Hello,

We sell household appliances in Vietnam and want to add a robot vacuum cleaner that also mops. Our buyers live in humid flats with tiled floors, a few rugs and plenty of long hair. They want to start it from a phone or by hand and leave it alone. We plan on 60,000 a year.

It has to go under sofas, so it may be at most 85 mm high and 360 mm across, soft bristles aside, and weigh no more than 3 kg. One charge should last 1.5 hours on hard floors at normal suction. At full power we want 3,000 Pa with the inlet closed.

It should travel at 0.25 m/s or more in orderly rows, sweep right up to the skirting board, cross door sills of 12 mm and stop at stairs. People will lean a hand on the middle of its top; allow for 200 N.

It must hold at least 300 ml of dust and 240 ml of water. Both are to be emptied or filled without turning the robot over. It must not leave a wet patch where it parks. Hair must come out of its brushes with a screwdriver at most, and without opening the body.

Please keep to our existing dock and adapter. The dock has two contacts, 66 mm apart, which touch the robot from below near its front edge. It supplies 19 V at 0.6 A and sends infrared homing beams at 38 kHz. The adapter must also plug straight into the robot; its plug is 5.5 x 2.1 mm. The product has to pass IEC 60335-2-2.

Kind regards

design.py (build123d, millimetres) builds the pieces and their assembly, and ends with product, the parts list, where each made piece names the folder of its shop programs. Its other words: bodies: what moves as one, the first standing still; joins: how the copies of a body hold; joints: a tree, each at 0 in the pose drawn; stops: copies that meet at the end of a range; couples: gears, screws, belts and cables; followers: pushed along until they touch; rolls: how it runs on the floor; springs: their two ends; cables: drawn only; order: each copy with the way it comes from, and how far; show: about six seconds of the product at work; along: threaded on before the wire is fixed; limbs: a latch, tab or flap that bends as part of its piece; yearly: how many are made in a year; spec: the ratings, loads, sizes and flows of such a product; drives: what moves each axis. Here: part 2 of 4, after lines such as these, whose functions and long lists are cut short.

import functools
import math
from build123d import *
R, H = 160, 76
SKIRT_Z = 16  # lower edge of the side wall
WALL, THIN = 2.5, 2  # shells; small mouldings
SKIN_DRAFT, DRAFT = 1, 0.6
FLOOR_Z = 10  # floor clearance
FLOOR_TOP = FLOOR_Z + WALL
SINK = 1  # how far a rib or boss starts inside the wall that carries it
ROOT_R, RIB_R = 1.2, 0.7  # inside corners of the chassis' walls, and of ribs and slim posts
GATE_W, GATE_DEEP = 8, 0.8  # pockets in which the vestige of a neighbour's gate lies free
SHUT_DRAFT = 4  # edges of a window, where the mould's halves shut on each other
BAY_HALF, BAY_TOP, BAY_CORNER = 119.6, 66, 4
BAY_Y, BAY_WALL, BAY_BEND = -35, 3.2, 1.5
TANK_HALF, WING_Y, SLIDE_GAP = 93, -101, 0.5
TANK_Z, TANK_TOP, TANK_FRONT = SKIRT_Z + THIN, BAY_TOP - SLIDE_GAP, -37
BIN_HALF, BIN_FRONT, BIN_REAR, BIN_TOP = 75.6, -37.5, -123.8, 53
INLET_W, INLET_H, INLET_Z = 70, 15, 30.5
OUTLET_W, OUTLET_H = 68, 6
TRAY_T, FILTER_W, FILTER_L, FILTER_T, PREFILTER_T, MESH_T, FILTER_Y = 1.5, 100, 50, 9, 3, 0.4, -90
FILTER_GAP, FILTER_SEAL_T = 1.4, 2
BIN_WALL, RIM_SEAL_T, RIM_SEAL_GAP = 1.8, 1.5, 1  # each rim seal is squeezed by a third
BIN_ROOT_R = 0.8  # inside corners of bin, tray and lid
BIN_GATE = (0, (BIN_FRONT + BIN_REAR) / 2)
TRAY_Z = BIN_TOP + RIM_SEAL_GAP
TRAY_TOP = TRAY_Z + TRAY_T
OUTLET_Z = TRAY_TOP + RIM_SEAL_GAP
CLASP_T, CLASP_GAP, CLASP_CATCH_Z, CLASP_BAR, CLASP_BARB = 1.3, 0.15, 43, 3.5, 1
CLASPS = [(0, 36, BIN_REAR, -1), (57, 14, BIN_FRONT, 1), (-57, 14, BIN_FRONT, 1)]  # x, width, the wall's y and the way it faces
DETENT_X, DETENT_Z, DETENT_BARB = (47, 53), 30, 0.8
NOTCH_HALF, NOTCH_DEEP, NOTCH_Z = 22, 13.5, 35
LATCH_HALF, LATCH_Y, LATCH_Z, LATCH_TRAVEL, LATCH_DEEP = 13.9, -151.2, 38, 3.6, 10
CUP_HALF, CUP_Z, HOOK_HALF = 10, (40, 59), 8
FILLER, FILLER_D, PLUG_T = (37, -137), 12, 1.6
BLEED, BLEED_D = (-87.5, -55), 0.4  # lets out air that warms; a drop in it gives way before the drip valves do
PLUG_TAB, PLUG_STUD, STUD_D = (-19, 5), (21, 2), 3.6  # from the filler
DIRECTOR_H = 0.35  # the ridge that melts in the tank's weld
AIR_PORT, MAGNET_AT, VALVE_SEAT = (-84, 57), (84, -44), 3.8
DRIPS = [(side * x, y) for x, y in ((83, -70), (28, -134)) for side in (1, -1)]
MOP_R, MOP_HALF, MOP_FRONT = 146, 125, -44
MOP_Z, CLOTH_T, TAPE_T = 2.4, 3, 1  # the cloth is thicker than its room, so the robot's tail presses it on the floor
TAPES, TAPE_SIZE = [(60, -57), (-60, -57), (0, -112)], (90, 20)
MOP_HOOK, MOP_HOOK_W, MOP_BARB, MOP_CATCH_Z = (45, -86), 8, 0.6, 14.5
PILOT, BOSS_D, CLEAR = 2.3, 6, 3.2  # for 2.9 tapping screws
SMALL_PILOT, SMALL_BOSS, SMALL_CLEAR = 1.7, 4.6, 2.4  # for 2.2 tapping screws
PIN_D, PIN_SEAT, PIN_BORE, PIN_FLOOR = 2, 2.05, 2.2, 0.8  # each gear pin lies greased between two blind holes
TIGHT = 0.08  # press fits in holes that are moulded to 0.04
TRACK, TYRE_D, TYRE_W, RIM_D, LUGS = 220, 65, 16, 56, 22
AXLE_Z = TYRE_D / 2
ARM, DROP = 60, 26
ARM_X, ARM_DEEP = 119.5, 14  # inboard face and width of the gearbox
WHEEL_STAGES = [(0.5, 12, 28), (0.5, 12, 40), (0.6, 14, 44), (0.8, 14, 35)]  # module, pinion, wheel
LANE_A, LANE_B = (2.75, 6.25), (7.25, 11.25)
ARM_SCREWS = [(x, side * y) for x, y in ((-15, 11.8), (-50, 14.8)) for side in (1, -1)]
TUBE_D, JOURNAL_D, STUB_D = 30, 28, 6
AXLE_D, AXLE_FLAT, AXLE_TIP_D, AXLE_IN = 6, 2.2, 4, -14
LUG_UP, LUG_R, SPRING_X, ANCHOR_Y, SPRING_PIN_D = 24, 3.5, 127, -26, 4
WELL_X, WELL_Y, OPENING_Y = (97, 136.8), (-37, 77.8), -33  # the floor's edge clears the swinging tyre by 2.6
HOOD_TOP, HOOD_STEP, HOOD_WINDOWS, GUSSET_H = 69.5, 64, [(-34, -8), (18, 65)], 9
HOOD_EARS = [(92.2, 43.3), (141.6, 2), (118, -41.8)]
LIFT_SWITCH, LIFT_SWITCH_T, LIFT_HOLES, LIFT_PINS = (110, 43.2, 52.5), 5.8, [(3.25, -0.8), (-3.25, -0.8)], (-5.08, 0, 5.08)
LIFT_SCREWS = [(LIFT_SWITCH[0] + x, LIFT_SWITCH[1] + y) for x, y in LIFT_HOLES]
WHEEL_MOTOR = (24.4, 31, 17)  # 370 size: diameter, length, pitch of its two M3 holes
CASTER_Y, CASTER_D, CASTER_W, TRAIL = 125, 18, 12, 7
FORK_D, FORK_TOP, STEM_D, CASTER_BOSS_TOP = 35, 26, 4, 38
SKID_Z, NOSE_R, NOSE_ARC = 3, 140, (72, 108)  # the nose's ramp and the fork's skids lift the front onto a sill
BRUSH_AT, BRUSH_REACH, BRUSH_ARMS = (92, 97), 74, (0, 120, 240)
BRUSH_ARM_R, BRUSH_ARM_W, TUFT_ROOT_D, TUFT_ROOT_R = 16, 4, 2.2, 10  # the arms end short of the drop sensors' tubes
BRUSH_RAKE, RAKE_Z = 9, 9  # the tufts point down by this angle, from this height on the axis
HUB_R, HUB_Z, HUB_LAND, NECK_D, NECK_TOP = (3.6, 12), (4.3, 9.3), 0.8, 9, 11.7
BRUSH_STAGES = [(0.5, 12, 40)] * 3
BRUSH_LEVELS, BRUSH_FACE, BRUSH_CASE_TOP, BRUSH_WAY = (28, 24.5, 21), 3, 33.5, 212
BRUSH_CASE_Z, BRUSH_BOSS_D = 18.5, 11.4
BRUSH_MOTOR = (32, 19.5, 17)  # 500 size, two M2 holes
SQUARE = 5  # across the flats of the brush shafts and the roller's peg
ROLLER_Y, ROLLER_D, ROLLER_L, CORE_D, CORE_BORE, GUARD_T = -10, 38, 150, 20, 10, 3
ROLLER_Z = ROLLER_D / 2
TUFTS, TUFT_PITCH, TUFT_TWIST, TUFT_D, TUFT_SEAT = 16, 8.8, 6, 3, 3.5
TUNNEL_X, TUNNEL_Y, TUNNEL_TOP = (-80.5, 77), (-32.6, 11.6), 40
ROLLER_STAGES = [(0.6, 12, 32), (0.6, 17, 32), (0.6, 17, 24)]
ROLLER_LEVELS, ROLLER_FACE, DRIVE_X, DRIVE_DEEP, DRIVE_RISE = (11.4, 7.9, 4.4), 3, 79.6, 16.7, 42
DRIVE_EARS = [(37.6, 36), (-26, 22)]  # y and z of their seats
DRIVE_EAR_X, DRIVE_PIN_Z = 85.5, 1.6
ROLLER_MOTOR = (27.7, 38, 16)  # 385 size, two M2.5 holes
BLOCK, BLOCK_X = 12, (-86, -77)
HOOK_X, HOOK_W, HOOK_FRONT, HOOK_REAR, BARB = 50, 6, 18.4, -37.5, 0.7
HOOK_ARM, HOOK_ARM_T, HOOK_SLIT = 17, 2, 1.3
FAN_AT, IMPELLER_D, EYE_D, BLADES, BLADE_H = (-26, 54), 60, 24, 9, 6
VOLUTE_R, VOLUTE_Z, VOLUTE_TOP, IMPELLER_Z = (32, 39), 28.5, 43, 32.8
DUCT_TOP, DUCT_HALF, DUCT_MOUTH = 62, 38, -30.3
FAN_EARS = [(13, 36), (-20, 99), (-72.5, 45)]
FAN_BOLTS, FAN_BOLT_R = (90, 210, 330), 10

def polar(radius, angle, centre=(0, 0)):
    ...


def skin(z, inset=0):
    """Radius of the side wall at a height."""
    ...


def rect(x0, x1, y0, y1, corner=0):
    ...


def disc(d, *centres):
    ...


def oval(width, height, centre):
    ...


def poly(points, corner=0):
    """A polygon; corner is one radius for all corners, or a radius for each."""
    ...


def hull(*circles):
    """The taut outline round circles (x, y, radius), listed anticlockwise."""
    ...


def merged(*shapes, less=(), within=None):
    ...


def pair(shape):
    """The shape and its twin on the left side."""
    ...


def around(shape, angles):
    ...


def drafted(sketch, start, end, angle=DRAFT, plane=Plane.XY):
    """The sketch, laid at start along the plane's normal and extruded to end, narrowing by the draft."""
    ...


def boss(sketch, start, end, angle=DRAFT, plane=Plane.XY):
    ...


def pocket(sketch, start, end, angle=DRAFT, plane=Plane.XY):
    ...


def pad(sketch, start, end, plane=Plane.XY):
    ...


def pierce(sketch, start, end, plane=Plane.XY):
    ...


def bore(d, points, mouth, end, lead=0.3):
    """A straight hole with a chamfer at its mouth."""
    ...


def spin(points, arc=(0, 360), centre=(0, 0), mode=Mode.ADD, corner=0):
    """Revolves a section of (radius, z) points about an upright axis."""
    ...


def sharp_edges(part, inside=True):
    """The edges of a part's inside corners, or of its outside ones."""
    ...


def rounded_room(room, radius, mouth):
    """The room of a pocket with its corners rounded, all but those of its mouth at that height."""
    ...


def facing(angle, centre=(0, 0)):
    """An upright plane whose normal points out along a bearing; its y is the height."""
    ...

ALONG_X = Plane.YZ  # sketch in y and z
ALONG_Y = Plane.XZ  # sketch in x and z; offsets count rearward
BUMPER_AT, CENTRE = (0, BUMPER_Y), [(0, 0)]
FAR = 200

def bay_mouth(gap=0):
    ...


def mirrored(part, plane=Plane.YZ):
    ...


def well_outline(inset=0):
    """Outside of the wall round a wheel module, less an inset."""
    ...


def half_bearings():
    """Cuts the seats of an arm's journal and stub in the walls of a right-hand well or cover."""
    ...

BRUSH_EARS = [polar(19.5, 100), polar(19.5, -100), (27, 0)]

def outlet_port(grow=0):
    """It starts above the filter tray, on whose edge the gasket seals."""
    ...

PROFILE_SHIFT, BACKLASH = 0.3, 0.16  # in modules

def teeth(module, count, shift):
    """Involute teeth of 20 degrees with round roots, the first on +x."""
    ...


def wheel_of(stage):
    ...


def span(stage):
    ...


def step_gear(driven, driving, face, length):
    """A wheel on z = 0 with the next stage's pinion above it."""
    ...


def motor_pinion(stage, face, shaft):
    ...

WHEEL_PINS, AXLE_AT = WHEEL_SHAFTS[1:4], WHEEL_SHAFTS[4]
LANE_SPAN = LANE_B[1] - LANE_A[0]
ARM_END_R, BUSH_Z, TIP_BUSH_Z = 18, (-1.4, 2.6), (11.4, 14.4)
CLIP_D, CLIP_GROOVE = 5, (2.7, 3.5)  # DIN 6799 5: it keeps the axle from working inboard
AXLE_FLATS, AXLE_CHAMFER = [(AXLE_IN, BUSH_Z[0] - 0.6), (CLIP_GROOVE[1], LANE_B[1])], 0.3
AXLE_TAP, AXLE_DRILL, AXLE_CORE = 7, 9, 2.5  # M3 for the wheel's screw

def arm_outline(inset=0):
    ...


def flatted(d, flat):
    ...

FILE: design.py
def make_first_wheel_gear():
    return step_gear(*WHEEL_STAGES[0:2], LANE_A[1] - LANE_A[0], LANE_SPAN)


def make_second_wheel_gear():
    return step_gear(*WHEEL_STAGES[1:3], LANE_B[1] - LANE_B[0], LANE_SPAN)


def make_third_wheel_gear():
    return step_gear(*WHEEL_STAGES[2:4], LANE_A[1] - LANE_A[0], LANE_SPAN)


def make_axle_gear():
    face, length = LANE_B[1] - LANE_B[0], LANE_B[1] - CLIP_GROOVE[1] - 0.05
    with BuildPart() as gear:
        pad(wheel_of(WHEEL_STAGES[3]), 0, face)
        pocket(merged(disc(22), less=[disc(11)]), face, 2, 3)
        boss(disc(10), face, length)
        pierce(flatted(AXLE_D - TIGHT, AXLE_FLAT - TIGHT / 2), 0, length)
        pocket(flatted(AXLE_D + 0.4, AXLE_FLAT + 0.2), length, length - 1, 15)
    return gear.part


def cove(radius, way, arc):
    """Rounds the foot of a sleeve that hangs from z = 0, on its outside (1) or inside (-1)."""
    wall, toe = radius - way * 0.02, radius + way
    spin([(toe, 0.5), (toe, 0.02), (wall, 0.02), (wall, -1), (wall - way / 2, -1), (wall - way / 2, 0.5)], arc, corner=[0, 0, RIB_R, 0, 0, 0])


def make_right_arm():
    """The gearbox's inboard plate, with the motor's sleeve on which it swings."""
    d, _, pitch = WHEEL_MOTOR
    shoulder, end = WELL_X[0] + THIN + 0.35 - ARM_X, WELL_X[0] - 0.5 - ARM_X
    with BuildPart() as arm:
        pad(merged(arm_outline(), hull((0, 0, LUG_R), (0, LUG_UP, LUG_R)), disc(TUBE_D - 0.6, (-0.01, 0)) & rect(-20, 0, -20, 20)), 0, THIN)
        boss(disc(TUBE_D), 0, shoulder)
        boss(disc(JOURNAL_D), shoulder, end)
        boss(rect(-1, 1, d / 2 + 1, LUG_UP + 3), 0, -13.5)  # finger for the lift switch
        pocket(disc(d + 0.8), end, 0, 0.55)
        cove(TUBE_D / 2, 1, (118, 242))
        cove(d / 2 + 0.2, -1, (70, 290))  # within the chamfer of the motor's can
        boss(disc(SPRING_PIN_D + 0.1, (0, LUG_UP)), THIN, ARM_DEEP + 0.3)
        # Thrust pads of the gears, and the seat of the axle's bush
        pad(disc(4.4, *WHEEL_PINS), THIN, BUSH_Z[1])
        boss(disc(12.6, AXLE_AT), THIN, BUSH_Z[0])
        fillet(sharp_edges(arm.part).sort_by(Axis.X)[0], ROOT_R)
        bore(PIN_SEAT, WHEEL_PINS, BUSH_Z[1], PIN_FLOOR)
        bore(9 - TIGHT, [AXLE_AT], THIN, BUSH_Z[0])
        pierce(disc(SMALL_CLEAR, *ARM_SCREWS), 0, THIN)
        # Face of a 370 motor: pilot and two M3 screws
        pierce(merged(disc(6.3), disc(CLEAR, (0, pitch / 2), (0, -pitch / 2))), 0, THIN)
    return arm.part


def make_left_arm():
    return mirrored(make_right_arm(), Plane.XZ)


def nose_cut(inset=0):
    """The gear cover is bevelled at its nose, where the round body leaves no room."""
    return poly([(-4 - inset / 2, ARM_DEEP + 0.5 - inset), (10, ARM_DEEP - 7.5 - 1.25 * inset), (10, ARM_DEEP + 0.5)])


def make_gear_cover():
    ceiling, shoulder = ARM_DEEP - THIN, WELL_X[1] - THIN - 0.35 - ARM_X
    with BuildPart() as room:
        boss(arm_outline(1.5), THIN, ceiling)
        pierce(nose_cut(THIN), -20, 20, ALONG_Y)
    with BuildPart() as cover:
        boss(arm_outline(), THIN, ARM_DEEP)
        chamfer(cover.edges().group_by(Axis.Z)[-1], 1.2)
        pierce(nose_cut(), -20, 20, ALONG_Y)
        boss(disc(STUB_D + 2.4), ceiling - 4, shoulder)
        pad(disc(STUB_D), shoulder, WELL_X[1] + 0.2 - ARM_X)
        add(rounded_room(room.part, RIB_R, THIN), mode=Mode.SUBTRACT)
        pocket(disc(3.2), 6, shoulder + 0.5)
        boss(disc(SMALL_BOSS, *ARM_SCREWS), ceiling + SINK, THIN)
        pad(disc(4.4, *WHEEL_PINS), TIP_BUSH_Z[0], ceiling)
        pad(disc(10, AXLE_AT), ceiling, TIP_BUSH_Z[1])
        pocket(disc(SMALL_PILOT + 0.1, *ARM_SCREWS), THIN, ceiling)
        bore(PIN_SEAT, WHEEL_PINS, TIP_BUSH_Z[0], ARM_DEEP - PIN_FLOOR)
        bore(7 - TIGHT, [AXLE_AT], ceiling, TIP_BUSH_Z[1], 0.25)
    return cover.part


def make_wheel_axle():
    """Along z, as it lies in the module."""
    end, shoulder = TIP_BUSH_Z[1], LANE_B[1]
    with BuildPart() as axle:
        pad(disc(AXLE_D), AXLE_IN, shoulder)
        chamfer(axle.edges().filter_by(GeomType.CIRCLE), AXLE_CHAMFER)
        pad(disc(AXLE_TIP_D), shoulder, end)
        chamfer(axle.edges().sort_by(Axis.Z)[-1], AXLE_CHAMFER)
        pierce(merged(disc(2 * AXLE_D), less=[disc(CLIP_D)]), *CLIP_GROOVE)
        for start, stop in AXLE_FLATS:
            pierce(rect(AXLE_FLAT, AXLE_D, -AXLE_D, AXLE_D), start, stop)
        pierce(disc(3), AXLE_IN, AXLE_IN + AXLE_TAP)
        pierce(disc(AXLE_CORE), AXLE_IN, AXLE_IN + AXLE_DRILL)
    return axle.part


def make_wheel_hub():
    """Its origin lies in the middle of the tread; it is open toward the gearbox."""
    half, seat, nose = TYRE_W / 2, ARM_X + AXLE_IN - TRACK / 2, ARM_X + BUSH_Z[0] - 0.6 - TRACK / 2
    with BuildPart() as hub:
        boss(disc(RIM_D), half, -half)
        pocket(disc(RIM_D - 2 * THIN), half, THIN - half)
        boss(merged(*(rect(3, RIM_D / 2 - 1.2, -0.7, 0.7).rotate(Axis.Z, 60 * k + 30) for k in range(6))), SINK - half, 2, 1)
        boss(disc(10.6), SINK - half, nose, 1.2)
        fillet(sharp_edges(hub.part), RIB_R)
        pierce(flatted(AXLE_D + 0.05, AXLE_FLAT + 0.03), seat, nose)
        pocket(flatted(AXLE_D + 0.35, AXLE_FLAT + 0.18), nose, nose - 6.5, 1.2)
        pierce(disc(6.6), -half, seat - THIN)
        pocket(disc(CLEAR + 0.1), seat - THIN, seat, 1)
    return hub.part


def make_tyre():
    half, base = TYRE_W / 2, TYRE_D - 3
    lug = merged(rect(base / 2 - 1, TYRE_D, -2.8, 2.8), within=disc(TYRE_D))
    with BuildPart() as tyre:
        pad(disc(base), -half, half)
        for start, end, shift in ((0, half, 0), (-half, 0, 0.5)):
            pad(around(lug, [360 * (k + shift) / LUGS for k in range(LUGS)]), start, end)
        pocket(disc(RIM_D), half, -half)
    return tyre.part


def hood_profile(inset=0):
    """The wheel cover from the side; the fan's air leaves over its low front."""
    top, step = HOOD_TOP - inset, HOOD_STEP - inset
    return poly([(-45, AXLE_Z), (85, AXLE_Z), (85, step - 14), (68, step), (26, step), (14, top), (-15, top), (-45, top - 15)], [0, 0, 0, 8, 8, 20, 20, 0])


def hood_body(inset=0):
    with BuildPart() as body:
        boss(well_outline(inset), AXLE_Z, HOOD_TOP + 1, 0.55)
        extrude(ALONG_X * hood_profile(inset), FAR, mode=Mode.INTERSECT)
    return body.part


def make_right_wheel_cover():
    stop = ARM - LUG_UP * math.sin(math.radians(DROP)) - LUG_R
    x, y, z = LIFT_SWITCH
    with BuildPart() as inside:
        # One rib, tied to the rear wall, stops the arm at both ends; two bosses carry the lift switch
        boss(rect(ARM_X + 0.1, ARM_X + THIN - 0.1, WELL_Y[0], stop + 0.15), HOOD_TOP, AXLE_Z + ARM_END_R)
        boss(disc(4.4, *LIFT_SCREWS), HOOD_STEP, z + LIFT_SWITCH_T)
        add(hood_body(THIN / 2), mode=Mode.INTERSECT)
    with BuildPart() as cover:
        add(hood_body())
        # Three ears, each between two gussets
        for at, way in zip(HOOD_EARS, (0, 180, 90)):
            place = Pos(at) * Rot(0, 0, way)
            pad(place * merged(disc(7.2), rect(-1.5, 6.2, -4.2, 4.2)), AXLE_Z, AXLE_Z + THIN)
            with BuildPart(mode=Mode.PRIVATE) as gussets:
                boss(merged(rect(-1.5, 6.2, 2.95, 4.2), rect(-1.5, 6.2, -4.2, -2.95)), AXLE_Z + THIN, AXLE_Z + THIN + GUSSET_H)
                pierce(poly([(-2, AXLE_Z + THIN + 0.5), (5, AXLE_Z + THIN + GUSSET_H), (-2, AXLE_Z + THIN + GUSSET_H)]), -6, 6, ALONG_Y)
            add(place * gussets.part)
        add(rounded_room(hood_body(THIN), THIN / 2, AXLE_Z), mode=Mode.SUBTRACT)
        add(inside.part)
        fillet(sharp_edges(cover.part).filter_by_position(Axis.X, x - 7, ARM_X + THIN).filter_by_position(Axis.Y, WELL_Y[0] + 1, ARM), RIB_R)
        add(half_bearings(), mode=Mode.SUBTRACT)
        pocket(disc(1.6, *LIFT_SCREWS), z + LIFT_SWITCH_T, HOOD_STEP - 1)
        pierce(rect(x - 7, x + 7, y - 15, y - 9, 2), z, HOOD_TOP)  # way out for the switch's lead
        pierce(disc(CLEAR, *HOOD_EARS), AXLE_Z, AXLE_Z + THIN)
        # Through these windows the spring goes in and is hooked on, once the cover holds the arm
        pocket(merged(*(rect(SPRING_X - 4.8, SPRING_X + 4.8, *ends, 1.5) for ends in HOOD_WINDOWS)), HOOD_TOP, AXLE_Z + LUG_UP - 2)
    return cover.part


def make_left_wheel_cover():
    return mirrored(make_right_wheel_cover())


# ---------------------------------------------------------------- caster

STEM_FOOT, STEM_TOP, COLLAR_D, COLLAR_T = 19, CASTER_BOSS_TOP + 2.5, 7, 1
CASTER_PIN = [(0, -17.6), (PIN_D / 2 - 0.3, -17.6), (PIN_D / 2, -17.3), (PIN_D / 2, 0), (1.5, 0), (1.5, 0.6), (1.3, 0.8), (0, 0.8)]
GROOVE_Z, GROOVE_D, GROOVE_W, RING_CORD = CASTER_BOSS_TOP - 0.3, 3.2, 1.2, 0.8


def make_caster_fork():
    cheek, axle = CASTER_W / 2 + 0.4, CASTER_D / 2
    with BuildPart() as fork:
        boss(disc(FORK_D), axle + 4, FORK_TOP)
        pocket(disc(FORK_D - 3.6), axle + 4, FORK_TOP - THIN)
        boss(pair(rect(cheek, cheek + 2.4, -TRAIL - 4.5, 14.5)), FORK_TOP - SINK, SKID_Z)
        pierce(poly([(14.5, axle + 3.8), (-3, SKID_Z), (14.5, SKID_Z)]), -12, 12, ALONG_X)
        boss(disc(8), FORK_TOP - SINK, STEM_FOOT)
        bore(STEM_D - 0.04, CENTRE, FORK_TOP, STEM_FOOT)
        pierce(disc(PIN_D - 0.03, (-TRAIL, axle)), -12, 12, ALONG_X)
    return fork.part


def make_caster_roller():
    half = CASTER_W / 2
    with BuildPart() as roller:
        with BuildSketch(ALONG_Y):
            with BuildLine():
                Polyline((CASTER_D / 2 - 1.5, half), (PIN_BORE / 2, half), (PIN_BORE / 2, -half), (CASTER_D / 2 - 1.5, -half))
                ThreePointArc((CASTER_D / 2 - 1.5, -half), (CASTER_D / 2, 0), (CASTER_D / 2 - 1.5, half))
            make_face()
        revolve(axis=Axis.Z)
        for side in (1, -1):
            pocket(merged(disc(12), less=[disc(5.6)]), side * half, side * 1, 3)
    return roller.part


def make_caster_pin():
    """Knurled under its head, which bears on z = 0."""
    with BuildPart() as pin:
        spin(CASTER_PIN)
    return pin.part


def make_caster_stem():
    """Knurled where it is pressed into the fork; the O-ring in its groove keeps it in the chassis until it is pulled out for cleaning."""
    r, collar, top = STEM_D / 2, FORK_TOP + COLLAR_T, STEM_TOP
    with BuildPart() as stem:
        spin([(0, STEM_FOOT), (r - 0.3, STEM_FOOT), (r, STEM_FOOT + 0.3), (r, FORK_TOP), (COLLAR_D / 2, FORK_TOP), (COLLAR_D / 2, collar), (r, collar), (r, GROOVE_Z), (GROOVE_D / 2, GROOVE_Z), (GROOVE_D / 2, GROOVE_Z + GROOVE_W), (r, GROOVE_Z + GROOVE_W), (r, top - 0.4), (r - 0.4, top), (0, top)])
    return stem.part


# ---------------------------------------------------------------- side brushes

BRUSH_SHAFTS = [(0, 0), polar(span(BRUSH_STAGES[0]), 30), polar(span(BRUSH_STAGES[0]), -30), (0, 0)]
BRUSH_PINS, BRUSH_JOURNAL, BRUSH_SEAT_Z = BRUSH_SHAFTS[1:3], 7.4, 8


def brush_outline(radius):
    return hull(*((*centre, radius) for centre in BRUSH_SHAFTS[:0:-1]))


def brush_ears():
    return merged(*(hull((x, y, 3), (x / 3 + 3, y / 3, 4)) for x, y in BRUSH_EARS))


def make_brush_case():
    """Its long boss is the shaft's bearing, with the same draft as the journal, and stands in a collar of the chassis."""
    floor, foot = BRUSH_CASE_Z + THIN, NECK_TOP + 0.15
    with BuildPart() as case:
        boss(brush_outline(12.7), BRUSH_CASE_TOP, BRUSH_CASE_Z)
        pad(brush_ears(), BRUSH_CASE_TOP - THIN, BRUSH_CASE_TOP)
        pocket(brush_outline(11.1), BRUSH_CASE_TOP, floor)
        boss(disc(BRUSH_BOSS_D + 0.2), floor + 0.35, foot)
        pad(disc(4.4, BRUSH_PINS[1]), floor, BRUSH_LEVELS[2] - 0.15)
        boss(disc(4.3, BRUSH_PINS[0]), floor, BRUSH_LEVELS[1] - 0.15)
        pocket(disc(BRUSH_JOURNAL + 0.12), floor + 0.35, foot)
        for centre, level in zip(BRUSH_PINS, BRUSH_LEVELS[1:]):
            bore(PIN_SEAT, [centre], level - 0.15, BRUSH_CASE_Z + PIN_FLOOR)
        pierce(disc(SMALL_CLEAR, *BRUSH_EARS), BRUSH_CASE_Z, BRUSH_CASE_TOP)
    return case.part


def make_brush_cover():
    d, _, pitch = BRUSH_MOTOR
    with BuildPart() as cover:
        pad(merged(brush_outline(12.7), brush_ears()), BRUSH_CASE_TOP, BRUSH_CASE_TOP + THIN)
        for centre, level in zip(BRUSH_PINS, BRUSH_LEVELS):
            boss(disc(4.3, centre), BRUSH_CASE_TOP, level + BRUSH_FACE + 0.15)
            bore(PIN_SEAT, [centre], level + BRUSH_FACE + 0.15, BRUSH_CASE_TOP + 0.1)
        pierce(disc(SMALL_CLEAR, *BRUSH_EARS), BRUSH_CASE_TOP, BRUSH_CASE_TOP + THIN)
        # Face of a 500 motor: pilot and two M2 screws
        pierce(merged(disc(6.3), disc(2.2, (0, pitch / 2), (0, -pitch / 2))), BRUSH_CASE_TOP, BRUSH_CASE_TOP + THIN)
    return cover.part


def make_brush_pinion():
    return motor_pinion(BRUSH_STAGES[0], BRUSH_FACE + 0.5, 2)


def make_brush_gear():
    return step_gear(*BRUSH_STAGES[:2], BRUSH_FACE, BRUSH_LEVELS[0] - BRUSH_LEVELS[1] + BRUSH_FACE)


def make_brush_shaft():
    low = BRUSH_LEVELS[2]
    with BuildPart() as shaft:
        pad(wheel_of(BRUSH_STAGES[2]), low, low + BRUSH_FACE)
        boss(disc(BRUSH_JOURNAL), low, NECK_TOP)
        boss(rect(-SQUARE / 2, SQUARE / 2, -SQUARE / 2, SQUARE / 2, 0.5), NECK_TOP, BRUSH_SEAT_Z)
        pocket(disc(3.6), low + BRUSH_FACE, NECK_TOP + 3, 1)
        pierce(disc(SMALL_PILOT), BRUSH_SEAT_Z, low)
    return shaft.part


def make_felt_seal():
    with BuildPart() as seal:
        pad(merged(disc(15), less=[disc(NECK_D)]), 0, 0.5)
    return seal.part


HUB_RIM_Z = HUB_Z[1] - HUB_LAND
ARM_ROOT_R = 7.5
TUFT_AXIS = Plane((0, 0, RAKE_Z), (0, 1, 0), (math.cos(math.radians(BRUSH_RAKE)), 0, -math.sin(math.radians(BRUSH_RAKE))))


def raked(radius):
    """Height of a tuft's axis."""
    return RAKE_Z - radius * math.tan(math.radians(BRUSH_RAKE))


def hub_body():
    """A shallow cone that rides up on rug edges and sills, with a trough and three notches for the spider."""
    (tip, rim), (low, top) = HUB_R, HUB_Z
    with BuildPart() as body:
        spin([(0, low), (tip, low), (rim, HUB_RIM_Z), (rim, top), (8.6, top), (8.5, HUB_RIM_Z), (NECK_D / 2, 6.6), (NECK_D / 2, NECK_TOP), (0, NECK_TOP)])
        pierce(around(rect(ARM_ROOT_R, BRUSH_ARM_R, -BRUSH_ARM_W / 2, BRUSH_ARM_W / 2), BRUSH_ARMS), low, top)
    return body.part


def make_brush_hub():
    half = SQUARE / 2 + 0.08
    with BuildPart() as hub:
        add(hub_body())
        pocket(rect(-half, half, -half, half, 0.4), NECK_TOP, BRUSH_SEAT_Z)
        pierce(disc(5), HUB_Z[0], BRUSH_SEAT_Z - 1.5)
        pierce(disc(SMALL_CLEAR), HUB_Z[0], BRUSH_SEAT_Z)
    return hub.part


def make_brush_spider():
    """A ring with three short, soft arms, moulded into the hub and round the tufts."""
    top, half, under = HUB_Z[1], BRUSH_ARM_W / 2, TUFT_ROOT_D / 2 + 0.8
    with BuildPart() as arm:
        pad(poly([(ARM_ROOT_R, top), (ARM_ROOT_R, raked(ARM_ROOT_R) - under), (BRUSH_ARM_R, raked(BRUSH_ARM_R) - under), (BRUSH_ARM_R, top)]), -half, half, ALONG_Y)
        chamfer(arm.faces().sort_by(Axis.Z)[0].edges().sort_by(SortBy.LENGTH)[-2:], 0.8)
        pierce(disc(TUFT_ROOT_D), TUFT_ROOT_R, BRUSH_REACH, TUFT_AXIS)
    with BuildPart() as spider:
        spin([(NECK_D / 2, 6.6), (8.5, HUB_RIM_Z), (8.6, top), (NECK_D / 2, top)])
        add([arm.part.rotate(Axis.Z, angle) for angle in BRUSH_ARMS])
    return spider.part


def make_brush_tuft():
    out = BRUSH_ARM_R + 1
    root = TUFT_AXIS.from_local_coords((0, 0, out + 2))
    with BuildPart() as tuft:
        pad(disc(TUFT_ROOT_D), TUFT_ROOT_R, out, TUFT_AXIS)
        pad(oval(3.8, TUFT_ROOT_D + 0.2, (0, 0)), out, out + 3, TUFT_AXIS)
        for k in range(-2, 3):
            start, tip = root + Vector(0, 0.58 * k, 0.3 * (-1) ** k), Vector(*polar(BRUSH_REACH, 2 * k), 1.1)
            add(Solid.make_cone(0.5, 1.05, (tip - start).length, Plane(start, z_dir=tip - start)))
    return tuft.part


# ---------------------------------------------------------------- roller and its drive
# The roller's and the drive's frames have their origins on the roller's axis, x forward and z to the right.

CORE_HALF, BLADE_SEAT = ROLLER_L / 2 - GUARD_T, 7.6
BLADE_HALF, LIP_HALF = CORE_HALF - 0.2, ROLLER_L / 2 - 2.2
TUFT_PLACES = [(row + TUFT_TWIST * (abs(k - (TUFTS - 1) / 2) - TUFTS / 4), (k - (TUFTS - 1) / 2) * TUFT_PITCH) for row in (90, 270) for k in range(TUFTS)]  # turn and place along the core
SPREAD = 0.33  # both gears of the last stage are shifted outward, for thick roots, and stand so much further apart
DRIVE_SHAFTS = [*(polar(sum(map(span, ROLLER_STAGES[k:])) + SPREAD, DRIVE_RISE) for k in range(3)), (0, 0)]
DRIVE_SCREWS = [polar(across, DRIVE_RISE + 90, polar(along, DRIVE_RISE)) for along, across in ((22, 14.2), (25, -14.2), (56.6 + SPREAD, 0))]
DRIVE_BOLTS = [polar(ROLLER_MOTOR[2] / 2, DRIVE_RISE + side * 90, DRIVE_SHAFTS[0]) for side in (1, -1)]

def blade_section(reach, grow=0):
    return merged(disc(3 + grow, (BLADE_SEAT, 0)), rect(BLADE_SEAT, reach, -0.6 - grow, 0.6 + grow))


def core_bore(grow=0):
    """Its two flats carry the torque."""
    return merged(disc(CORE_BORE + grow), within=rect(0.8 - (CORE_BORE + grow) / 2, (CORE_BORE + grow) / 2 - 0.8, -CORE_D, CORE_D))


def core_section():
    return merged(disc(CORE_D), less=[core_bore(), around(blade_section(CORE_D, 0.1), (0, 180))])


def make_roller_core():
    with BuildPart() as core:
        pad(core_section(), -CORE_HALF, CORE_HALF)
        holes = [solid for turn, z in TUFT_PLACES for solid in drafted(disc(TUFT_D, (0, z)), CORE_D / 2 - TUFT_SEAT, CORE_D, 0, facing(turn))]
        add(holes, mode=Mode.SUBTRACT)
    return core.part


def make_roller_blade():
    with BuildPart() as blade:
        pad(blade_section(ROLLER_D / 2 - 0.3), -BLADE_HALF, BLADE_HALF)
    return blade.part


def make_roller_tuft():
    """A bundle of nylon bristles, along z from the roller's axis."""
    foot, out = CORE_D / 2 - TUFT_SEAT + 0.1, CORE_D / 2 + 0.3
    with BuildPart() as tuft:
        spin([(0, foot), (TUFT_D / 2 + 0.04, foot), (TUFT_D / 2 + 0.04, out), (3, ROLLER_D / 2 - 0.3), (0, ROLLER_D / 2)])
    return tuft.part


def end_cap():
    """Hair guard and plug; the guard's inner face lies on z = 0."""
    with BuildPart() as cap:
        pad(disc(24), 0, GUARD_T)
        pocket(merged(disc(21), less=[disc(11)]), GUARD_T, 1.6, 3)
        pad(core_bore(TIGHT), -3, 0)
        boss(core_bore(TIGHT), -3, -9, 1.5)
    return cap.part


def make_drive_cap():
    half = SQUARE / 2
    with BuildPart() as cap:
        add(end_cap())
        boss(rect(-half, half, -half, half, 0.6), GUARD_T, DRIVE_X + 3.8 - CORE_HALF)
        pocket(disc(5.4), -9, 0.6, 1)
        pocket(disc(2.2), 0, DRIVE_X + 2 - CORE_HALF)
    return cap.part


def make_idle_cap():
    with BuildPart() as cap:
        add(end_cap())
        pad(disc(5.4), GUARD_T, GUARD_T + 1.5)
        pocket(disc(5.4), -9, -2, 1)
        bore(3 - TIGHT, CENTRE, GUARD_T + 1.5, -2)
    return cap.part


def make_bearing_block():
    """Holds the idle end's 683 bearing; its open face lies on z = 0."""
    length, half = BLOCK_X[1] - BLOCK_X[0], BLOCK / 2
    with BuildPart() as block:
        boss(rect(-half, half, -half, half, 2.5), 0, length)
        bore(7 - TIGHT, CENTRE, 0, 3)
        pocket(disc(5.8), 3, length - 1.6)
    return block.part


FRAME_Z, LIP_Y = FLOOR_Z - 3, -30.5


def hook_section(y, barb, catch, foot):
    """A snap hook that stands against an edge at y; its 45 degree flank lets go under a pull."""
    return poly([(y - 0.1, foot), (y, catch), (y + barb, catch + barb), (y + barb, catch + barb + 0.3), (y - 0.5, catch + 3), (y - 1.25, catch + 3), (y - 1.45, foot)])


def tapered(section, width, foot):
    """A section in y and z, made solid between two sides that lean toward each other; width is taken at the foot."""
    half = lambda z: width / 2 - (z - foot) * math.tan(math.radians(SHUT_DRAFT))
    with BuildPart() as solid:
        pad(section, -width, width, ALONG_X)
        extrude(ALONG_Y * poly([(side * half(z), z) for side, z in ((1, 0), (1, foot + 20), (-1, foot + 20), (-1, 0))]), width, both=True, mode=Mode.INTERSECT)
    return solid.part


def snap_hook(width, barb, catch, foot):
    """It stands against an edge at y = 0."""
    return tapered(hook_section(0, barb, catch, foot), width, foot)


def under_barb(width, barb, catch, foot, back=-0.1):
    """The room through which the mould reaches up to a snap hook's barb."""
    top, front = catch + barb + 0.2, barb + 0.4
    return tapered(poly([(back, 0), (front + top * math.tan(math.radians(SHUT_DRAFT)), 0), (front, top), (back, top)]), width, foot)


FRAME_HOOK, FRAME_HOOKS = (HOOK_W, BARB, FLOOR_TOP, FLOOR_Z), [Pos(x, y) for x in (HOOK_X, -HOOK_X) for y in (HOOK_FRONT, HOOK_REAR)]


def make_roller_frame():
    top, front, rear = FLOOR_Z, HOOK_FRONT - 0.1, HOOK_REAR - 0.1 - HOOK_ARM_T
    with BuildPart() as frame:
        pad(rect(BLOCK_X[0] - 9, TUNNEL_X[1] + 1.5, rear, front, 4), FRAME_Z, top)
        # Mouth, the lip's groove and a notch for a fingernail
        pierce(rect(3 - ROLLER_L / 2 - 4, ROLLER_L / 2 + 1, ROLLER_Y - 17.6, ROLLER_Y + 18, 3), FRAME_Z, top)
        pierce(rect(-ROLLER_L / 2 + 2, ROLLER_L / 2 - 2, LIP_Y - 0.85, LIP_Y + 0.85), FRAME_Z, top - 1)
        pierce(rect(-12, 12, front - 5, front + 3, 2), FRAME_Z + 1.5, top)
        # Cradle under the bearing block, and the rib that keeps the peg in its socket
        boss(rect(BLOCK_X[0] + 1, BLOCK_X[1] - 3, ROLLER_Y - 1, ROLLER_Y + 1), top - SINK, ROLLER_Z - BLOCK / 2)
        boss(rect(BLOCK_X[0] - 2.4, BLOCK_X[0] - 0.2, ROLLER_Y - 5, ROLLER_Y + 5), top - SINK, ROLLER_Z + 2)
        pocket(rect(BLOCK_X[0] - 0.2 - GATE_DEEP, BLOCK_X[0] + 0.5, ROLLER_Y - GATE_W / 4, ROLLER_Y + GATE_W / 4), ROLLER_Z + 2, ROLLER_Z - 2)  # for the block's gate
        # Two lugs bear on the tunnel's rear wall and keep the hooks engaged; their ramps lead in before the hooks push back
        wall = TUNNEL_Y[0] + 0.08
        boss(pair(rect(62, 70, wall, wall + 2.1)), top - 0.5, top + 5)
        pierce(poly([(wall, top + 2), (wall + 1.3, top + 5), (wall, top + 5)]), -FAR, FAR, ALONG_X)
        # Four hooks, each on a spring arm that is slit from the frame's edge
        end = HOOK_X + HOOK_W / 2 + 0.2
        for edge, way in ((front, -1), (rear, 1)):
            arm, slit = edge + way * HOOK_ARM_T, edge + way * (HOOK_ARM_T + HOOK_SLIT)
            pierce(pair(merged(rect(HOOK_X - HOOK_ARM, end + HOOK_SLIT, arm, slit, 0.6), rect(end, end + HOOK_SLIT, edge - way, (arm + slit) / 2))), FRAME_Z, top)
        add([place * snap_hook(*FRAME_HOOK) for place in FRAME_HOOKS])
    return frame.part


LIP_SECTION = [(LIP_Y - 0.8, FLOOR_Z - 1), (LIP_Y - 0.8, FRAME_Z - 1.2), (LIP_Y + 4, 0.4), (LIP_Y + 4.8, 0.8), (LIP_Y + 0.8, FRAME_Z - 0.7), (LIP_Y + 0.8, FLOOR_Z - 1)]


def make_pickup_lip():
    with BuildPart() as lip:
        pad(poly(LIP_SECTION), -LIP_HALF, LIP_HALF, ALONG_X)
    return lip.part


def drive_outline(inset=0):
    motor, _, second, out = DRIVE_SHAFTS
    return hull((*out, 10.2 - inset), (*second, 12.5 - inset), (*motor, 13.4 - inset), (*second, 12.5 - inset))


def make_drive_plate():
    seat = ROLLER_LEVELS[2] - 0.4
    with BuildPart() as plate:
        pad(merged(drive_outline(), disc(SMALL_BOSS + 2.4, *DRIVE_SCREWS)), 0, THIN)
        pad(disc(16.8), THIN, seat)
        for centre, level in zip(DRIVE_SHAFTS[1:3], ROLLER_LEVELS[1:]):
            boss(disc(4.4, centre), THIN, level - 0.15)
            bore(PIN_SEAT, [centre], level - 0.15, DRIVE_PIN_Z)
        bore(15 - TIGHT, CENTRE, seat, 0)
        pierce(disc(SMALL_CLEAR, *DRIVE_SCREWS), 0, THIN)
        # Face of a 385 motor: pilot and two M2.5 screws
        pierce(merged(disc(10.2, DRIVE_SHAFTS[0]), disc(2.7, *DRIVE_BOLTS)), 0, THIN)
    return plate.part


def drive_ear_planes():
    """Upright planes on the seats of the two ears, in the drive's frame."""
    return [Plane((y - ROLLER_Y, z - ROLLER_Z, DRIVE_EAR_X - DRIVE_X), (1, 0, 0), (0, 1, 0)) for y, z in DRIVE_EARS]


def make_drive_cover():
    ceiling = DRIVE_DEEP - 1.7
    with BuildPart() as cover:
        boss(drive_outline(), THIN, DRIVE_DEEP)
        boss(merged(*(hull((*at, 2.5), (*polar(3, way, at), 2.5)) for at, way in zip(DRIVE_SCREWS, (DRIVE_RISE - 90, DRIVE_RISE + 90, DRIVE_RISE + 180)))), THIN, 11.5)
        for (y, z), reach in zip(DRIVE_EARS, (-12, 9)):
            y, z = y - ROLLER_Y, z - ROLLER_Z
            boss(rect(y - math.copysign(3.6, reach), y + reach, z - 0.05, z + THIN + 0.25), THIN, 9.4, 0.55)
        add(rounded_room(drafted(drive_outline(1.6), THIN, ceiling), RIB_R, THIN), mode=Mode.SUBTRACT)
        for centre, level in zip(DRIVE_SHAFTS[1:], ROLLER_LEVELS):
            boss(disc(3.7 if centre == DRIVE_SHAFTS[3] else 4.4, centre), ceiling, level + ROLLER_FACE + 0.15)
            bore(PIN_SEAT, [centre], level + ROLLER_FACE + 0.15, DRIVE_DEEP - PIN_FLOOR)
        pocket(disc(SMALL_PILOT + 0.1, *DRIVE_SCREWS), THIN, 10.3)
        for plane in drive_ear_planes():
            pierce(disc(CLEAR), -0.5, THIN + 0.6, plane)
    return cover.part


def make_roller_pinion():
    return motor_pinion(ROLLER_STAGES[0], ROLLER_FACE + 0.2, 2.3)


def make_roller_gear():
    return step_gear(*ROLLER_STAGES[:2], ROLLER_FACE, ROLLER_LEVELS[0] - ROLLER_LEVELS[1] + ROLLER_FACE)


def make_socket_gear():
    """The drive's output: it turns in a 6700 bearing and takes the roller's square peg."""
    low, half = ROLLER_LEVELS[2], SQUARE / 2 + 0.1
    with BuildPart() as gear:
        pad(teeth(ROLLER_STAGES[2][0], ROLLER_STAGES[2][2], PROFILE_SHIFT), low, low + ROLLER_FACE)
        pad(disc(10 + TIGHT), 0, low)
        pocket(rect(-half, half, -half, half, 0.4), 0, low)
        pocket(rect(-half - 0.5, half + 0.5, -half - 0.5, half + 0.5, 0.9), 0, 0.6, 45)
        bore(PIN_BORE, CENTRE, low + ROLLER_FACE, low + PIN_FLOOR)
    return gear.part


# ---------------------------------------------------------------- fan and duct

VOLUTE_MOUTH = 22  # y of the fan's outlet
PLATE_T, BLADE_T, BLADE_GROOVE = 1.2, 1.1, 0.4


def volute_outline(grow=0, past=0):
    """Two half circles make the spiral; the outlet points rearward on its left."""
    (x, y), (small, large) = FAN_AT, VOLUTE_R
    small, large = small + grow, large + grow
    middle = (small + large) / 2
    with BuildSketch() as spiral:
        with BuildLine():
            ThreePointArc((x - small, y), (x + (middle - small) / 2, y - (middle + small) / 2), (x + middle, y))
            ThreePointArc((x + middle, y), (x + (middle - large) / 2, y + (middle + large) / 2), (x - large, y))
            Line((x - large, y), (x - small, y))
        make_face()
        add(rect(x - large, x - VOLUTE_R[1] + 17 + grow, VOLUTE_MOUTH - past, y))
    return spiral.sketch


def make_volute():
    floor = VOLUTE_Z + THIN
    with BuildPart() as room:
        boss(volute_outline(0, 3), VOLUTE_TOP, floor)
        fillet(sharp_edges(room.part), RIB_R)  # the tongue at the outlet
    with BuildPart() as volute:
        boss(volute_outline(THIN + 0.15), VOLUTE_Z, VOLUTE_TOP)
        pad(merged(*(hull((x, y, 5.5), ((x + FAN_AT[0]) / 2, (y + FAN_AT[1]) / 2, 8)) for x, y in FAN_EARS)), VOLUTE_Z, floor)
        add(rounded_room(room.part, THIN / 2, VOLUTE_TOP), mode=Mode.SUBTRACT)
        pierce(merged(disc(6, *FAN_EARS), disc(9, FAN_AT), disc(2.2, *(polar(FAN_BOLT_R, angle, FAN_AT) for angle in FAN_BOLTS))), VOLUTE_Z, floor)
    return volute.part


def duct_outline(inset=0, past=0):
    half, (x, y) = DUCT_HALF - inset, FAN_AT
    funnel = hull((x, y, 19 - inset), (8 - DUCT_HALF, -15, 8 - inset), (DUCT_HALF - 8, -15, 8 - inset))
    return merged(funnel, rect(-half, half, DUCT_MOUTH - past, -15))


def make_duct():
    """Closes the volute, and leads the air from the bin over the roller's tunnel into the fan's eye."""
    floor = VOLUTE_TOP + THIN
    with BuildPart() as duct:
        pad(merged(volute_outline(THIN), duct_outline(-1)), VOLUTE_TOP, floor)
        boss(duct_outline(), floor, DUCT_TOP)
        pocket(duct_outline(THIN - 0.3, 2), DUCT_TOP, floor)
        fillet(sharp_edges(duct.part).filter_by_position(Axis.Z, floor - 0.1, floor + 0.1), RIB_R)
        pocket(disc(8.2, *FAN_EARS), floor + RIB_R, VOLUTE_TOP)  # lets the grommets' spacers pass
        pad(merged(volute_outline(-0.2), less=[volute_outline(-1.4, 3), rect(-FAR, FAN_AT[0] - 10, 0, FAN_AT[1] + 1)]), VOLUTE_TOP - 1.2, VOLUTE_TOP)  # locates it on the volute
        pierce(disc(EYE_D + 3.6, FAN_AT), VOLUTE_TOP, floor)
    return duct.part


def make_duct_cover():
    with BuildPart() as cover:
        pad(duct_outline(0.2), DUCT_TOP, DUCT_TOP + THIN)
        pad(merged(duct_outline(THIN - 0.15, -1), less=[duct_outline(THIN + 1.1, 2)]), DUCT_TOP - 1.5, DUCT_TOP)
    return cover.part


def blades(thickness):
    """Curved backward."""
    with BuildSketch() as blade:
        with BuildLine():
            curve = ThreePointArc(polar(EYE_D / 2 + 1.8, -8), polar(21, -38), polar(IMPELLER_D / 2 - 1.2, -61))
            offset(curve, thickness / 2, side=Side.BOTH)
        make_face()
    return around(blade.sketch, [360 * k / BLADES for k in range(BLADES)])


def make_impeller():
    with BuildPart() as impeller:
        pad(disc(IMPELLER_D), 0, PLATE_T)
        boss(blades(BLADE_T), PLATE_T, PLATE_T + BLADE_H + BLADE_GROOVE)
        boss(disc(8), PLATE_T, 6, 10)
        fillet(sharp_edges(impeller.part), BLADE_T / 2)
        bore(2.94, CENTRE, 0, 6)  # on the shaft's knurl
    return impeller.part


def make_impeller_shroud():
    eye = EYE_D / 2
    with BuildPart() as shroud:
        spin([(eye + 0.6, 0), (IMPELLER_D / 2, 0), (IMPELLER_D / 2, PLATE_T), (eye + 1.3, PLATE_T), (eye + 1.2, 4.2), (eye, 4.2), (eye + 0.05, 0.6)])
        pierce(blades(BLADE_T + 0.05), 0, BLADE_GROOVE)  # the blades are welded into these grooves
    return shroud.part


BIN_GASKET_T, BIN_GASKET_W, DUCT_GASKET_T = 4, 3.5, 3


def make_bin_gasket():
    """Two narrow rings of soft closed-cell EPDM sponge (20 kPa at 27 %), tied by a web; flat, with y as the height above the floor.
    The bin squeezes its 1200 mm2 by 27 %, which takes 24 N."""
    w = BIN_GASKET_W
    with BuildPart() as gasket:
        pad(merged(oval(INLET_W + 2 * w, INLET_H + 2 * w, (0, INLET_Z)), outlet_port(w), rect(-w / 2, w / 2, INLET_Z, OUTLET_Z)), 0, BIN_GASKET_T)
        pierce(merged(oval(INLET_W, INLET_H, (0, INLET_Z)), outlet_port()), 0, BIN_GASKET_T)
    return gasket.part


def make_duct_gasket():
    with BuildPart() as gasket:
        pad(rect(-DUCT_HALF - 2, DUCT_HALF + 2, VOLUTE_TOP + 0.5, DUCT_TOP + 4, 2), 0, DUCT_GASKET_T)
        pierce(outlet_port(), 0, DUCT_GASKET_T)
    return gasket.part


# ---------------------------------------------------------------- cassette: water tank, dust bin and mop


def tank_outline(inset=0, front=TANK_FRONT):
    wings = rect(inset + SLIDE_GAP - BAY_HALF, BAY_HALF - SLIDE_GAP - inset, -FAR, WING_Y - inset)
    with BuildSketch() as outline:
        add(merged(wings, rect(inset - TANK_HALF, TANK_HALF - inset, -FAR, front - inset), within=disc(2 * (skin(TANK_Z) - inset))))
        fillet([outline.vertices().sort_by_distance((side * (TANK_HALF - inset), WING_Y - inset, 0))[0] for side in (1, -1)], BAY_BEND + inset)
    return outline.sketch


def bin_outline(grow=0, past=0):
    return poly([(-BIN_HALF - grow, BIN_FRONT + grow + past), (-BIN_HALF - grow, BIN_REAR - grow), (BIN_HALF + grow, BIN_REAR - grow), (BIN_HALF + grow, BIN_FRONT + grow + past)], [max(3 + grow, 0.5), 10 + grow, 10 + grow, max(3 + grow, 0.5)])


def latch_room(grow=0):
    return rect(-LATCH_HALF - 1.1 - grow, LATCH_HALF + 1.1 + grow, -FAR, LATCH_Y + LATCH_DEEP / 2 + 1.1 + grow)


def latch_window(inset=0):
    return rect(inset - CUP_HALF - 1, CUP_HALF + 1 - inset, -FAR, LATCH_Y)


def tank_rooms(inset=THIN):
    """The water's room and the latch's, seen from below."""
    inside = tank_outline(inset)
    return merged(inside, less=[bin_outline(0.3 + inset, 10), latch_room(inset)]), merged(inside, within=latch_room(THIN - inset))


def finger_notch(grow=0):
    return rect(-NOTCH_HALF - grow, NOTCH_HALF + grow, BIN_REAR - NOTCH_DEEP - grow, BIN_REAR + 2)


def plug_outline(grow=0):
    """Flange, pull tab and tether, round the filler's middle."""
    return merged(hull((*PLUG_TAB, 4 + grow), (0, 0, FILLER_D / 2 + 2 + grow)), hull((0, 0, 2 + grow), (*PLUG_STUD, 2 + grow)), disc(STUD_D + 3.4 + 2 * grow, PLUG_STUD))


def weld_director():
    """A ridge of 90 degrees under the middle of the tank's wall, all round the water. It melts into the floor in the ultrasonic weld.."""
    flank = DIRECTOR_H + 0.05
    with BuildPart() as ridge:
        boss(tank_rooms(THIN / 2 - flank)[0], TANK_Z, TANK_Z - DIRECTOR_H, 45)
        pocket(tank_rooms(THIN / 2 + flank)[0], TANK_Z, TANK_Z - DIRECTOR_H, -45)
    return ridge.part


def water_room():
    """The tank's inside, round the wall of the finger's notch.."""
    with BuildPart() as room:
        boss(tank_rooms()[0], TANK_Z, TANK_TOP - THIN, SKIN_DRAFT)
        add(rounded_room(drafted(finger_notch(THIN), TANK_TOP - THIN, NOTCH_Z - THIN, SKIN_DRAFT), 1.5 * THIN, TANK_TOP - THIN), mode=Mode.SUBTRACT)
    return rounded_room(room.part, THIN / 2, TANK_Z)


def make_water_tank():
    """Shaped like a U round the dust bin; open below, where its floor is welded on."""
    ceiling = TANK_TOP - THIN
    with BuildPart() as tank:
        boss(merged(tank_outline(), less=[bin_outline(0.3, 10)]), TANK_Z, TANK_TOP, SKIN_DRAFT)
        extrude(ALONG_Y * bay_mouth(SLIDE_GAP - 0.1), FAR, mode=Mode.INTERSECT)
        add(water_room(), mode=Mode.SUBTRACT)
        add(rounded_room(drafted(tank_rooms()[1], TANK_Z, ceiling, SKIN_DRAFT), RIB_R, TANK_Z), mode=Mode.SUBTRACT)
        # Window and slot of the latch
        pocket(latch_window(), TANK_Z, CUP_Z[1] + 0.4, SKIN_DRAFT)
        pierce(rect(-HOOK_HALF - 0.3, HOOK_HALF + 0.3, LATCH_Y - LATCH_DEEP / 2 - 0.2, LATCH_Y + 0.2), ceiling - RIB_R, TANK_TOP)
        # Filler with the plug's recess and the blind hole of its stud, magnet's pocket and the air valve's hole
        boss(Pos(FILLER) * plug_outline(1.2), ceiling + SINK, ceiling - PLUG_T)
        boss(merged(disc(FILLER_D + 4, FILLER), disc(8.6, MAGNET_AT)), ceiling + SINK, ceiling - 2.4)
        boss(Pos(FILLER) * disc(STUD_D + 3, PLUG_STUD), ceiling, ceiling - 5)
        pierce(Pos(FILLER) * plug_outline(0.2), TANK_TOP - PLUG_T, TANK_TOP)
        pierce(Pos(FILLER) * disc(STUD_D, PLUG_STUD), ceiling - 3.6, TANK_TOP)
        pierce(disc(FILLER_D, FILLER), ceiling - 2.4, TANK_TOP)
        pierce(disc(6.15, MAGNET_AT), TANK_TOP - 3.1, TANK_TOP)
        pierce(disc(VALVE_SEAT, AIR_PORT), -TANK_FRONT - 1, -TANK_FRONT + 4, ALONG_Y)
        # Bleed hole, in a thinned spot of the top
        pierce(disc(3, BLEED), TANK_TOP - 1.2, TANK_TOP)
        pierce(disc(BLEED_D, BLEED), ceiling - 1, TANK_TOP)
        # A notch lets a finger behind the dust bin, and under the plug's tab
        add(rounded_room(drafted(finger_notch(), TANK_TOP, NOTCH_Z, SKIN_DRAFT), THIN / 2, TANK_TOP), mode=Mode.SUBTRACT)
        add(weld_director())
    return tank.part


DRIP_FOOT, DRIP_D, SOCKET_DEEP, SOCKET_FLARE = 8, 8, 3, 12
DETENT_Y = BIN_FRONT - (BIN_TOP - DETENT_Z) * math.tan(math.radians(DRAFT)) + 0.03
BIN_HOOK, BIN_HOOKS = (DETENT_X[1] - DETENT_X[0] + 0.4, DETENT_BARB, DETENT_Z, TANK_Z), [Pos(side * sum(DETENT_X) / 2, DETENT_Y) * Rot(0, 0, 180) for side in (1, -1)]
PLATE_HOOK, PLATE_HOOKS = (MOP_HOOK_W + 0.8, MOP_BARB, MOP_CATCH_Z, MOP_Z + WALL), [Pos(side * MOP_HOOK[0], MOP_HOOK[1]) * Rot(0, 0, -side * 90) for side in (1, -1)]


def mop_cups(grow=0):
    x, y = MOP_HOOK
    return pair(rect(x - 2.8 - grow, x + 1.4 + grow, y - MOP_HOOK_W / 2 - 0.8 - grow, y + MOP_HOOK_W / 2 + 0.8 + grow))


def make_tank_floor():
    with BuildPart() as floor:
        pad(tank_outline(0, BAY_Y), SKIRT_Z, TANK_Z)
        fillet(floor.edges().filter_by(Axis.Z).group_by(Axis.Y)[-1], BAY_BEND)
        # It closes the latch's window from below, and stops the latch
        boss(merged(latch_window(0.25), less=[disc(2 * (R - THIN))], within=disc(2 * skin(TANK_Z) - 0.1)), TANK_Z, CUP_Z[0] - LATCH_TRAVEL, SKIN_DRAFT)
        # Lip inside the tank's wall, the bin's stops, the spring's peg and the drip tubes
        with BuildPart() as lip:
            pad(tank_rooms(THIN + 0.15)[0], TANK_Z, TANK_Z + 1.5)
            fillet(sharp_edges(lip.part, False).filter_by(Axis.Z), THIN / 2)
            pierce(tank_rooms(THIN + 1.35)[0], TANK_Z, TANK_Z + 1.5)
        pad(pair(rect(58, 70, BIN_FRONT - 0.2, BAY_Y - 0.3)), TANK_Z, TANK_Z + 3)
        boss(disc(3.8, (0, LATCH_Y)), TANK_Z, TANK_Z + 4, 3)
        boss(disc(DRIP_D, *DRIPS), SKIRT_Z, DRIP_FOOT)
        pocket(disc(5, *DRIPS), DRIP_FOOT, SKIRT_Z)
        pierce(disc(VALVE_SEAT, *DRIPS), SKIRT_Z, TANK_Z)
        # Two hooks click into the bin's front, and let it go under a pull of 14 N
        add([place * under_barb(*BIN_HOOK) for place in BIN_HOOKS], mode=Mode.SUBTRACT)
        add([place * snap_hook(*BIN_HOOK) for place in BIN_HOOKS])
        pierce(disc(GATE_W, BIN_GATE), TANK_Z - GATE_DEEP, TANK_Z)  # under the bin's gate
        # Two dry cups under the bin take the mop plate's hooks
        boss(mop_cups(1.5), SKIRT_Z, MOP_CATCH_Z - 1.5)
        pocket(mop_cups(), TANK_Z, MOP_CATCH_Z)
        x, y = MOP_HOOK
        pierce(pair(rect(x - 2.4, x, y - MOP_HOOK_W / 2 - 0.3, y + MOP_HOOK_W / 2 + 0.3)), MOP_CATCH_Z - 1.5, MOP_CATCH_Z)
    return floor.part


def make_filler_plug():
    """Peeled out by its tab, it stays on its tether. Its origin lies in the tank's top face."""
    r = FILLER_D / 2
    with BuildPart() as plug:
        pad(plug_outline(), -PLUG_T, 0)
        spin([(0, -PLUG_T), (r + 0.15, -PLUG_T), (r + 0.15, -4.45), (r + 0.35, -4.75), (r + 0.35, -5.1), (r - 0.6, -6.2), (0, -6.2)])
        pocket(disc(FILLER_D - 2.2), 0, -4.8, 1)
        pad(disc(STUD_D + 0.3, PLUG_STUD), -PLUG_T - 3.4, -PLUG_T)
    return plug.part


def make_latch():
    """Pressed down by a finger in its cup, its hook leaves the shell's rim. It is drawn along y, from its middle."""
    plane, half, top = ALONG_Y.offset(-LATCH_Y), LATCH_DEEP / 2, TANK_TOP - THIN
    face = skin(CUP_Z[1]) + LATCH_Y - 0.4
    with BuildPart() as latch:
        for way in (1, -1):
            boss(rect(-LATCH_HALF, LATCH_HALF, LATCH_Z, top, 1), 0, way * half, 0.55, plane)
        fillet([edge for end in (0, -1) for edge in latch.faces().sort_by(Axis.Y)[end].edges()], RIB_R)
        boss(rect(-CUP_HALF, CUP_HALF, *CUP_Z, 2), half - SINK, face, 1, plane)
        pocket(rect(1.6 - CUP_HALF, CUP_HALF - 1.6, CUP_Z[0] + 1.6, CUP_Z[1] - 1.6, 1.5), face, THIN - half, 1, plane)
        pocket(merged(pair(rect(CUP_HALF + 0.2, LATCH_HALF - 1.6, LATCH_Z + 1.6, top - 1.6)), rect(1.6 - CUP_HALF, CUP_HALF - 1.6, CUP_Z[1], top - 1.6)), -half, half - THIN, 1, plane)
        hook = [(LATCH_Y, top - SINK), (LATCH_Y, TANK_TOP - 0.2), (LATCH_Y - half + 1, TANK_TOP + 3.5), (LATCH_Y - half, TANK_TOP + 3.5), (LATCH_Y - half, top - SINK)]
        pad(poly(hook), -HOOK_HALF, HOOK_HALF, ALONG_X)
        pocket(pair(rect(0.9, HOOK_HALF - 1.8, top + 0.1, H)), 0, half - THIN, 1, plane)
        boss(disc(3.8, (0, LATCH_Y)), LATCH_Z + SINK, LATCH_Z - 4, 3)
    return latch.part


def off_wall(wall, way, points):
    """A section in y and z, from (distance, z) points off a wall of the bin."""
    return poly([(wall + way * out, z) for out, z in points])


def make_dust_bin():
    rib = 0.2 + (BIN_TOP - TANK_Z) * math.tan(math.radians(SKIN_DRAFT))
    barb = [(-1, CLASP_CATCH_Z), (CLASP_BARB, CLASP_CATCH_Z), (CLASP_BARB, CLASP_CATCH_Z + 0.6), (-0.3, CLASP_CATCH_Z + 3.8), (-1, CLASP_CATCH_Z + 3.8)]
    with BuildPart() as tub:
        boss(bin_outline(), BIN_TOP, TANK_Z)
        boss(pair(rect(40, 42.4, BIN_REAR - rib, BIN_REAR + 1.6)), BIN_TOP, TANK_Z, SKIN_DRAFT)  # by these ribs the tank presses it on the gasket
        add(rounded_room(drafted(bin_outline(-BIN_WALL), BIN_TOP, TANK_Z + BIN_WALL), BIN_ROOT_R, BIN_TOP), mode=Mode.SUBTRACT)
        pierce(oval(INLET_W, INLET_H, (0, INLET_Z)), -BIN_FRONT - 1, -BIN_FRONT + 4, ALONG_Y)
        # Barbs for the lid's clasps, and grooves for the tank's hooks
        for x, width, wall, way in CLASPS:
            pad(off_wall(wall, way, barb), x - width / 2 + 3.5, x + width / 2 - 3.5, ALONG_X)
        pierce(pair(rect(DETENT_X[0] - 0.8, DETENT_X[1] + 0.8, DETENT_Z, DETENT_Z + 3.4)), -BIN_FRONT, -DETENT_Y + DETENT_BARB + 0.1, ALONG_Y)
    return tub.part


def make_rim_seal():
    """Soft closed-cell EPDM sponge, stuck on each face of the filter tray's rim.."""
    with BuildPart() as seal:
        pad(merged(bin_outline(), less=[bin_outline(-BIN_WALL)]), 0, RIM_SEAL_T)
    return seal.part


def make_inlet_flap():
    """Glued along its top, it is drawn open by the air and keeps the dust in when the bin is out.."""
    with BuildPart() as flap:
        pad(rect(-INLET_W / 2 - 3, INLET_W / 2 + 3, INLET_Z - INLET_H / 2 - 2, INLET_Z + INLET_H / 2 + 9, 3), 0, 0.5)
    return flap.part


def filter_outline(grow=0):
    return rect(-FILTER_W / 2 - grow, FILTER_W / 2 + grow, FILTER_Y - FILTER_L / 2 - grow, FILTER_Y + FILTER_L / 2 + grow, 3 + grow)


FILTER_Z = TRAY_TOP - FILTER_T - PREFILTER_T - MESH_T


def make_filter_tray():
    windows = [rect(x - 11, x + 11, FILTER_Y + side * 1, FILTER_Y + side * (FILTER_L / 2 - 3), 2) for x in (-36, -12, 12, 36) for side in (1, -1)]
    with BuildPart() as tray:
        pad(bin_outline(), TRAY_Z, TRAY_TOP)
        boss(filter_outline(FILTER_GAP + TRAY_T), TRAY_Z, FILTER_Z - TRAY_T)
        pocket(filter_outline(FILTER_GAP), TRAY_TOP, FILTER_Z)
        fillet(sharp_edges(tray.part), BIN_ROOT_R)
        lip = merged(bin_outline(-BIN_WALL - 0.25), less=[bin_outline(-BIN_WALL - 1.55)])
        pad(lip, BIN_TOP - 1.8, TRAY_Z)
        pad(merged(lip, less=[rect(-OUTLET_W / 2 - 2, OUTLET_W / 2 + 2, BIN_FRONT - 10, 0)]), TRAY_TOP, OUTLET_Z + 1.8)
        pierce(merged(*windows), FILTER_Z - TRAY_T, FILTER_Z)
    return tray.part


def outlet_notch():
    """The room of the air's outlet in the lid's front wall."""
    return drafted(rect(-OUTLET_W / 2, OUTLET_W / 2, BIN_FRONT - 4, BIN_FRONT + 0.4), OUTLET_Z, OUTLET_Z + OUTLET_H, SHUT_DRAFT)[0]


CLASP_END = CLASP_CATCH_Z - CLASP_BAR
CLASP_LEAN = (OUTLET_Z - CLASP_END) * math.tan(math.radians(DRAFT))


def make_bin_lid():
    """Three clasps draw it down on the rim seals. A thumb lifts the rear one by its lip, and the lid then swings up out of the front two.."""
    inner, outer = CLASP_GAP, CLASP_GAP + CLASP_T
    with BuildPart() as lid:
        boss(bin_outline(), OUTLET_Z, TANK_TOP)
        for x, width, wall, way in CLASPS:
            left, right = x - width / 2, x + width / 2
            boss(rect(left, right, wall - way, wall + way * outer), OUTLET_Z, TANK_TOP)
            pad(off_wall(wall, way, [(inner, OUTLET_Z), (inner + CLASP_LEAN, CLASP_END), (outer + CLASP_LEAN, CLASP_END), (outer, OUTLET_Z)]), left, right, ALONG_X)
            pierce(rect(left + 3, right - 3, CLASP_CATCH_Z, CLASP_CATCH_Z + 4.5), -wall, -wall - way * 3, ALONG_Y)
        pad(rect(-12, 12, BIN_REAR - outer - 2, BIN_REAR - outer + 0.3), CLASP_END, CLASP_END + 1.4)
        pocket(bin_outline(-BIN_WALL), OUTLET_Z, TANK_TOP - 1.6)
        boss(pair(rect(20, 21.5, FILTER_Y - FILTER_L / 2, FILTER_Y + FILTER_L / 2)), TANK_TOP - SINK, TRAY_TOP)
        fillet(sharp_edges(lid.part).group_by(Axis.Z)[-1], BIN_ROOT_R)
        add(outlet_notch(), mode=Mode.SUBTRACT)
    return lid.part


def make_prefilter():
    with BuildPart() as foam:
        pad(filter_outline(FILTER_GAP + 0.3), 0, PREFILTER_T)
    return foam.part


def mop_outline(inset=0):
    with BuildSketch() as outline:
        add(merged(rect(inset - MOP_HALF, MOP_HALF - inset, -FAR, MOP_FRONT - inset), within=disc(2 * (MOP_R - inset))))
        fillet(outline.vertices(), 8)
    return outline.sketch


def tape_outline(grow=0):
    return rect(-TAPE_SIZE[0] / 2 - grow, TAPE_SIZE[0] / 2 + grow, -TAPE_SIZE[1] / 2 - grow, TAPE_SIZE[1] / 2 + grow)
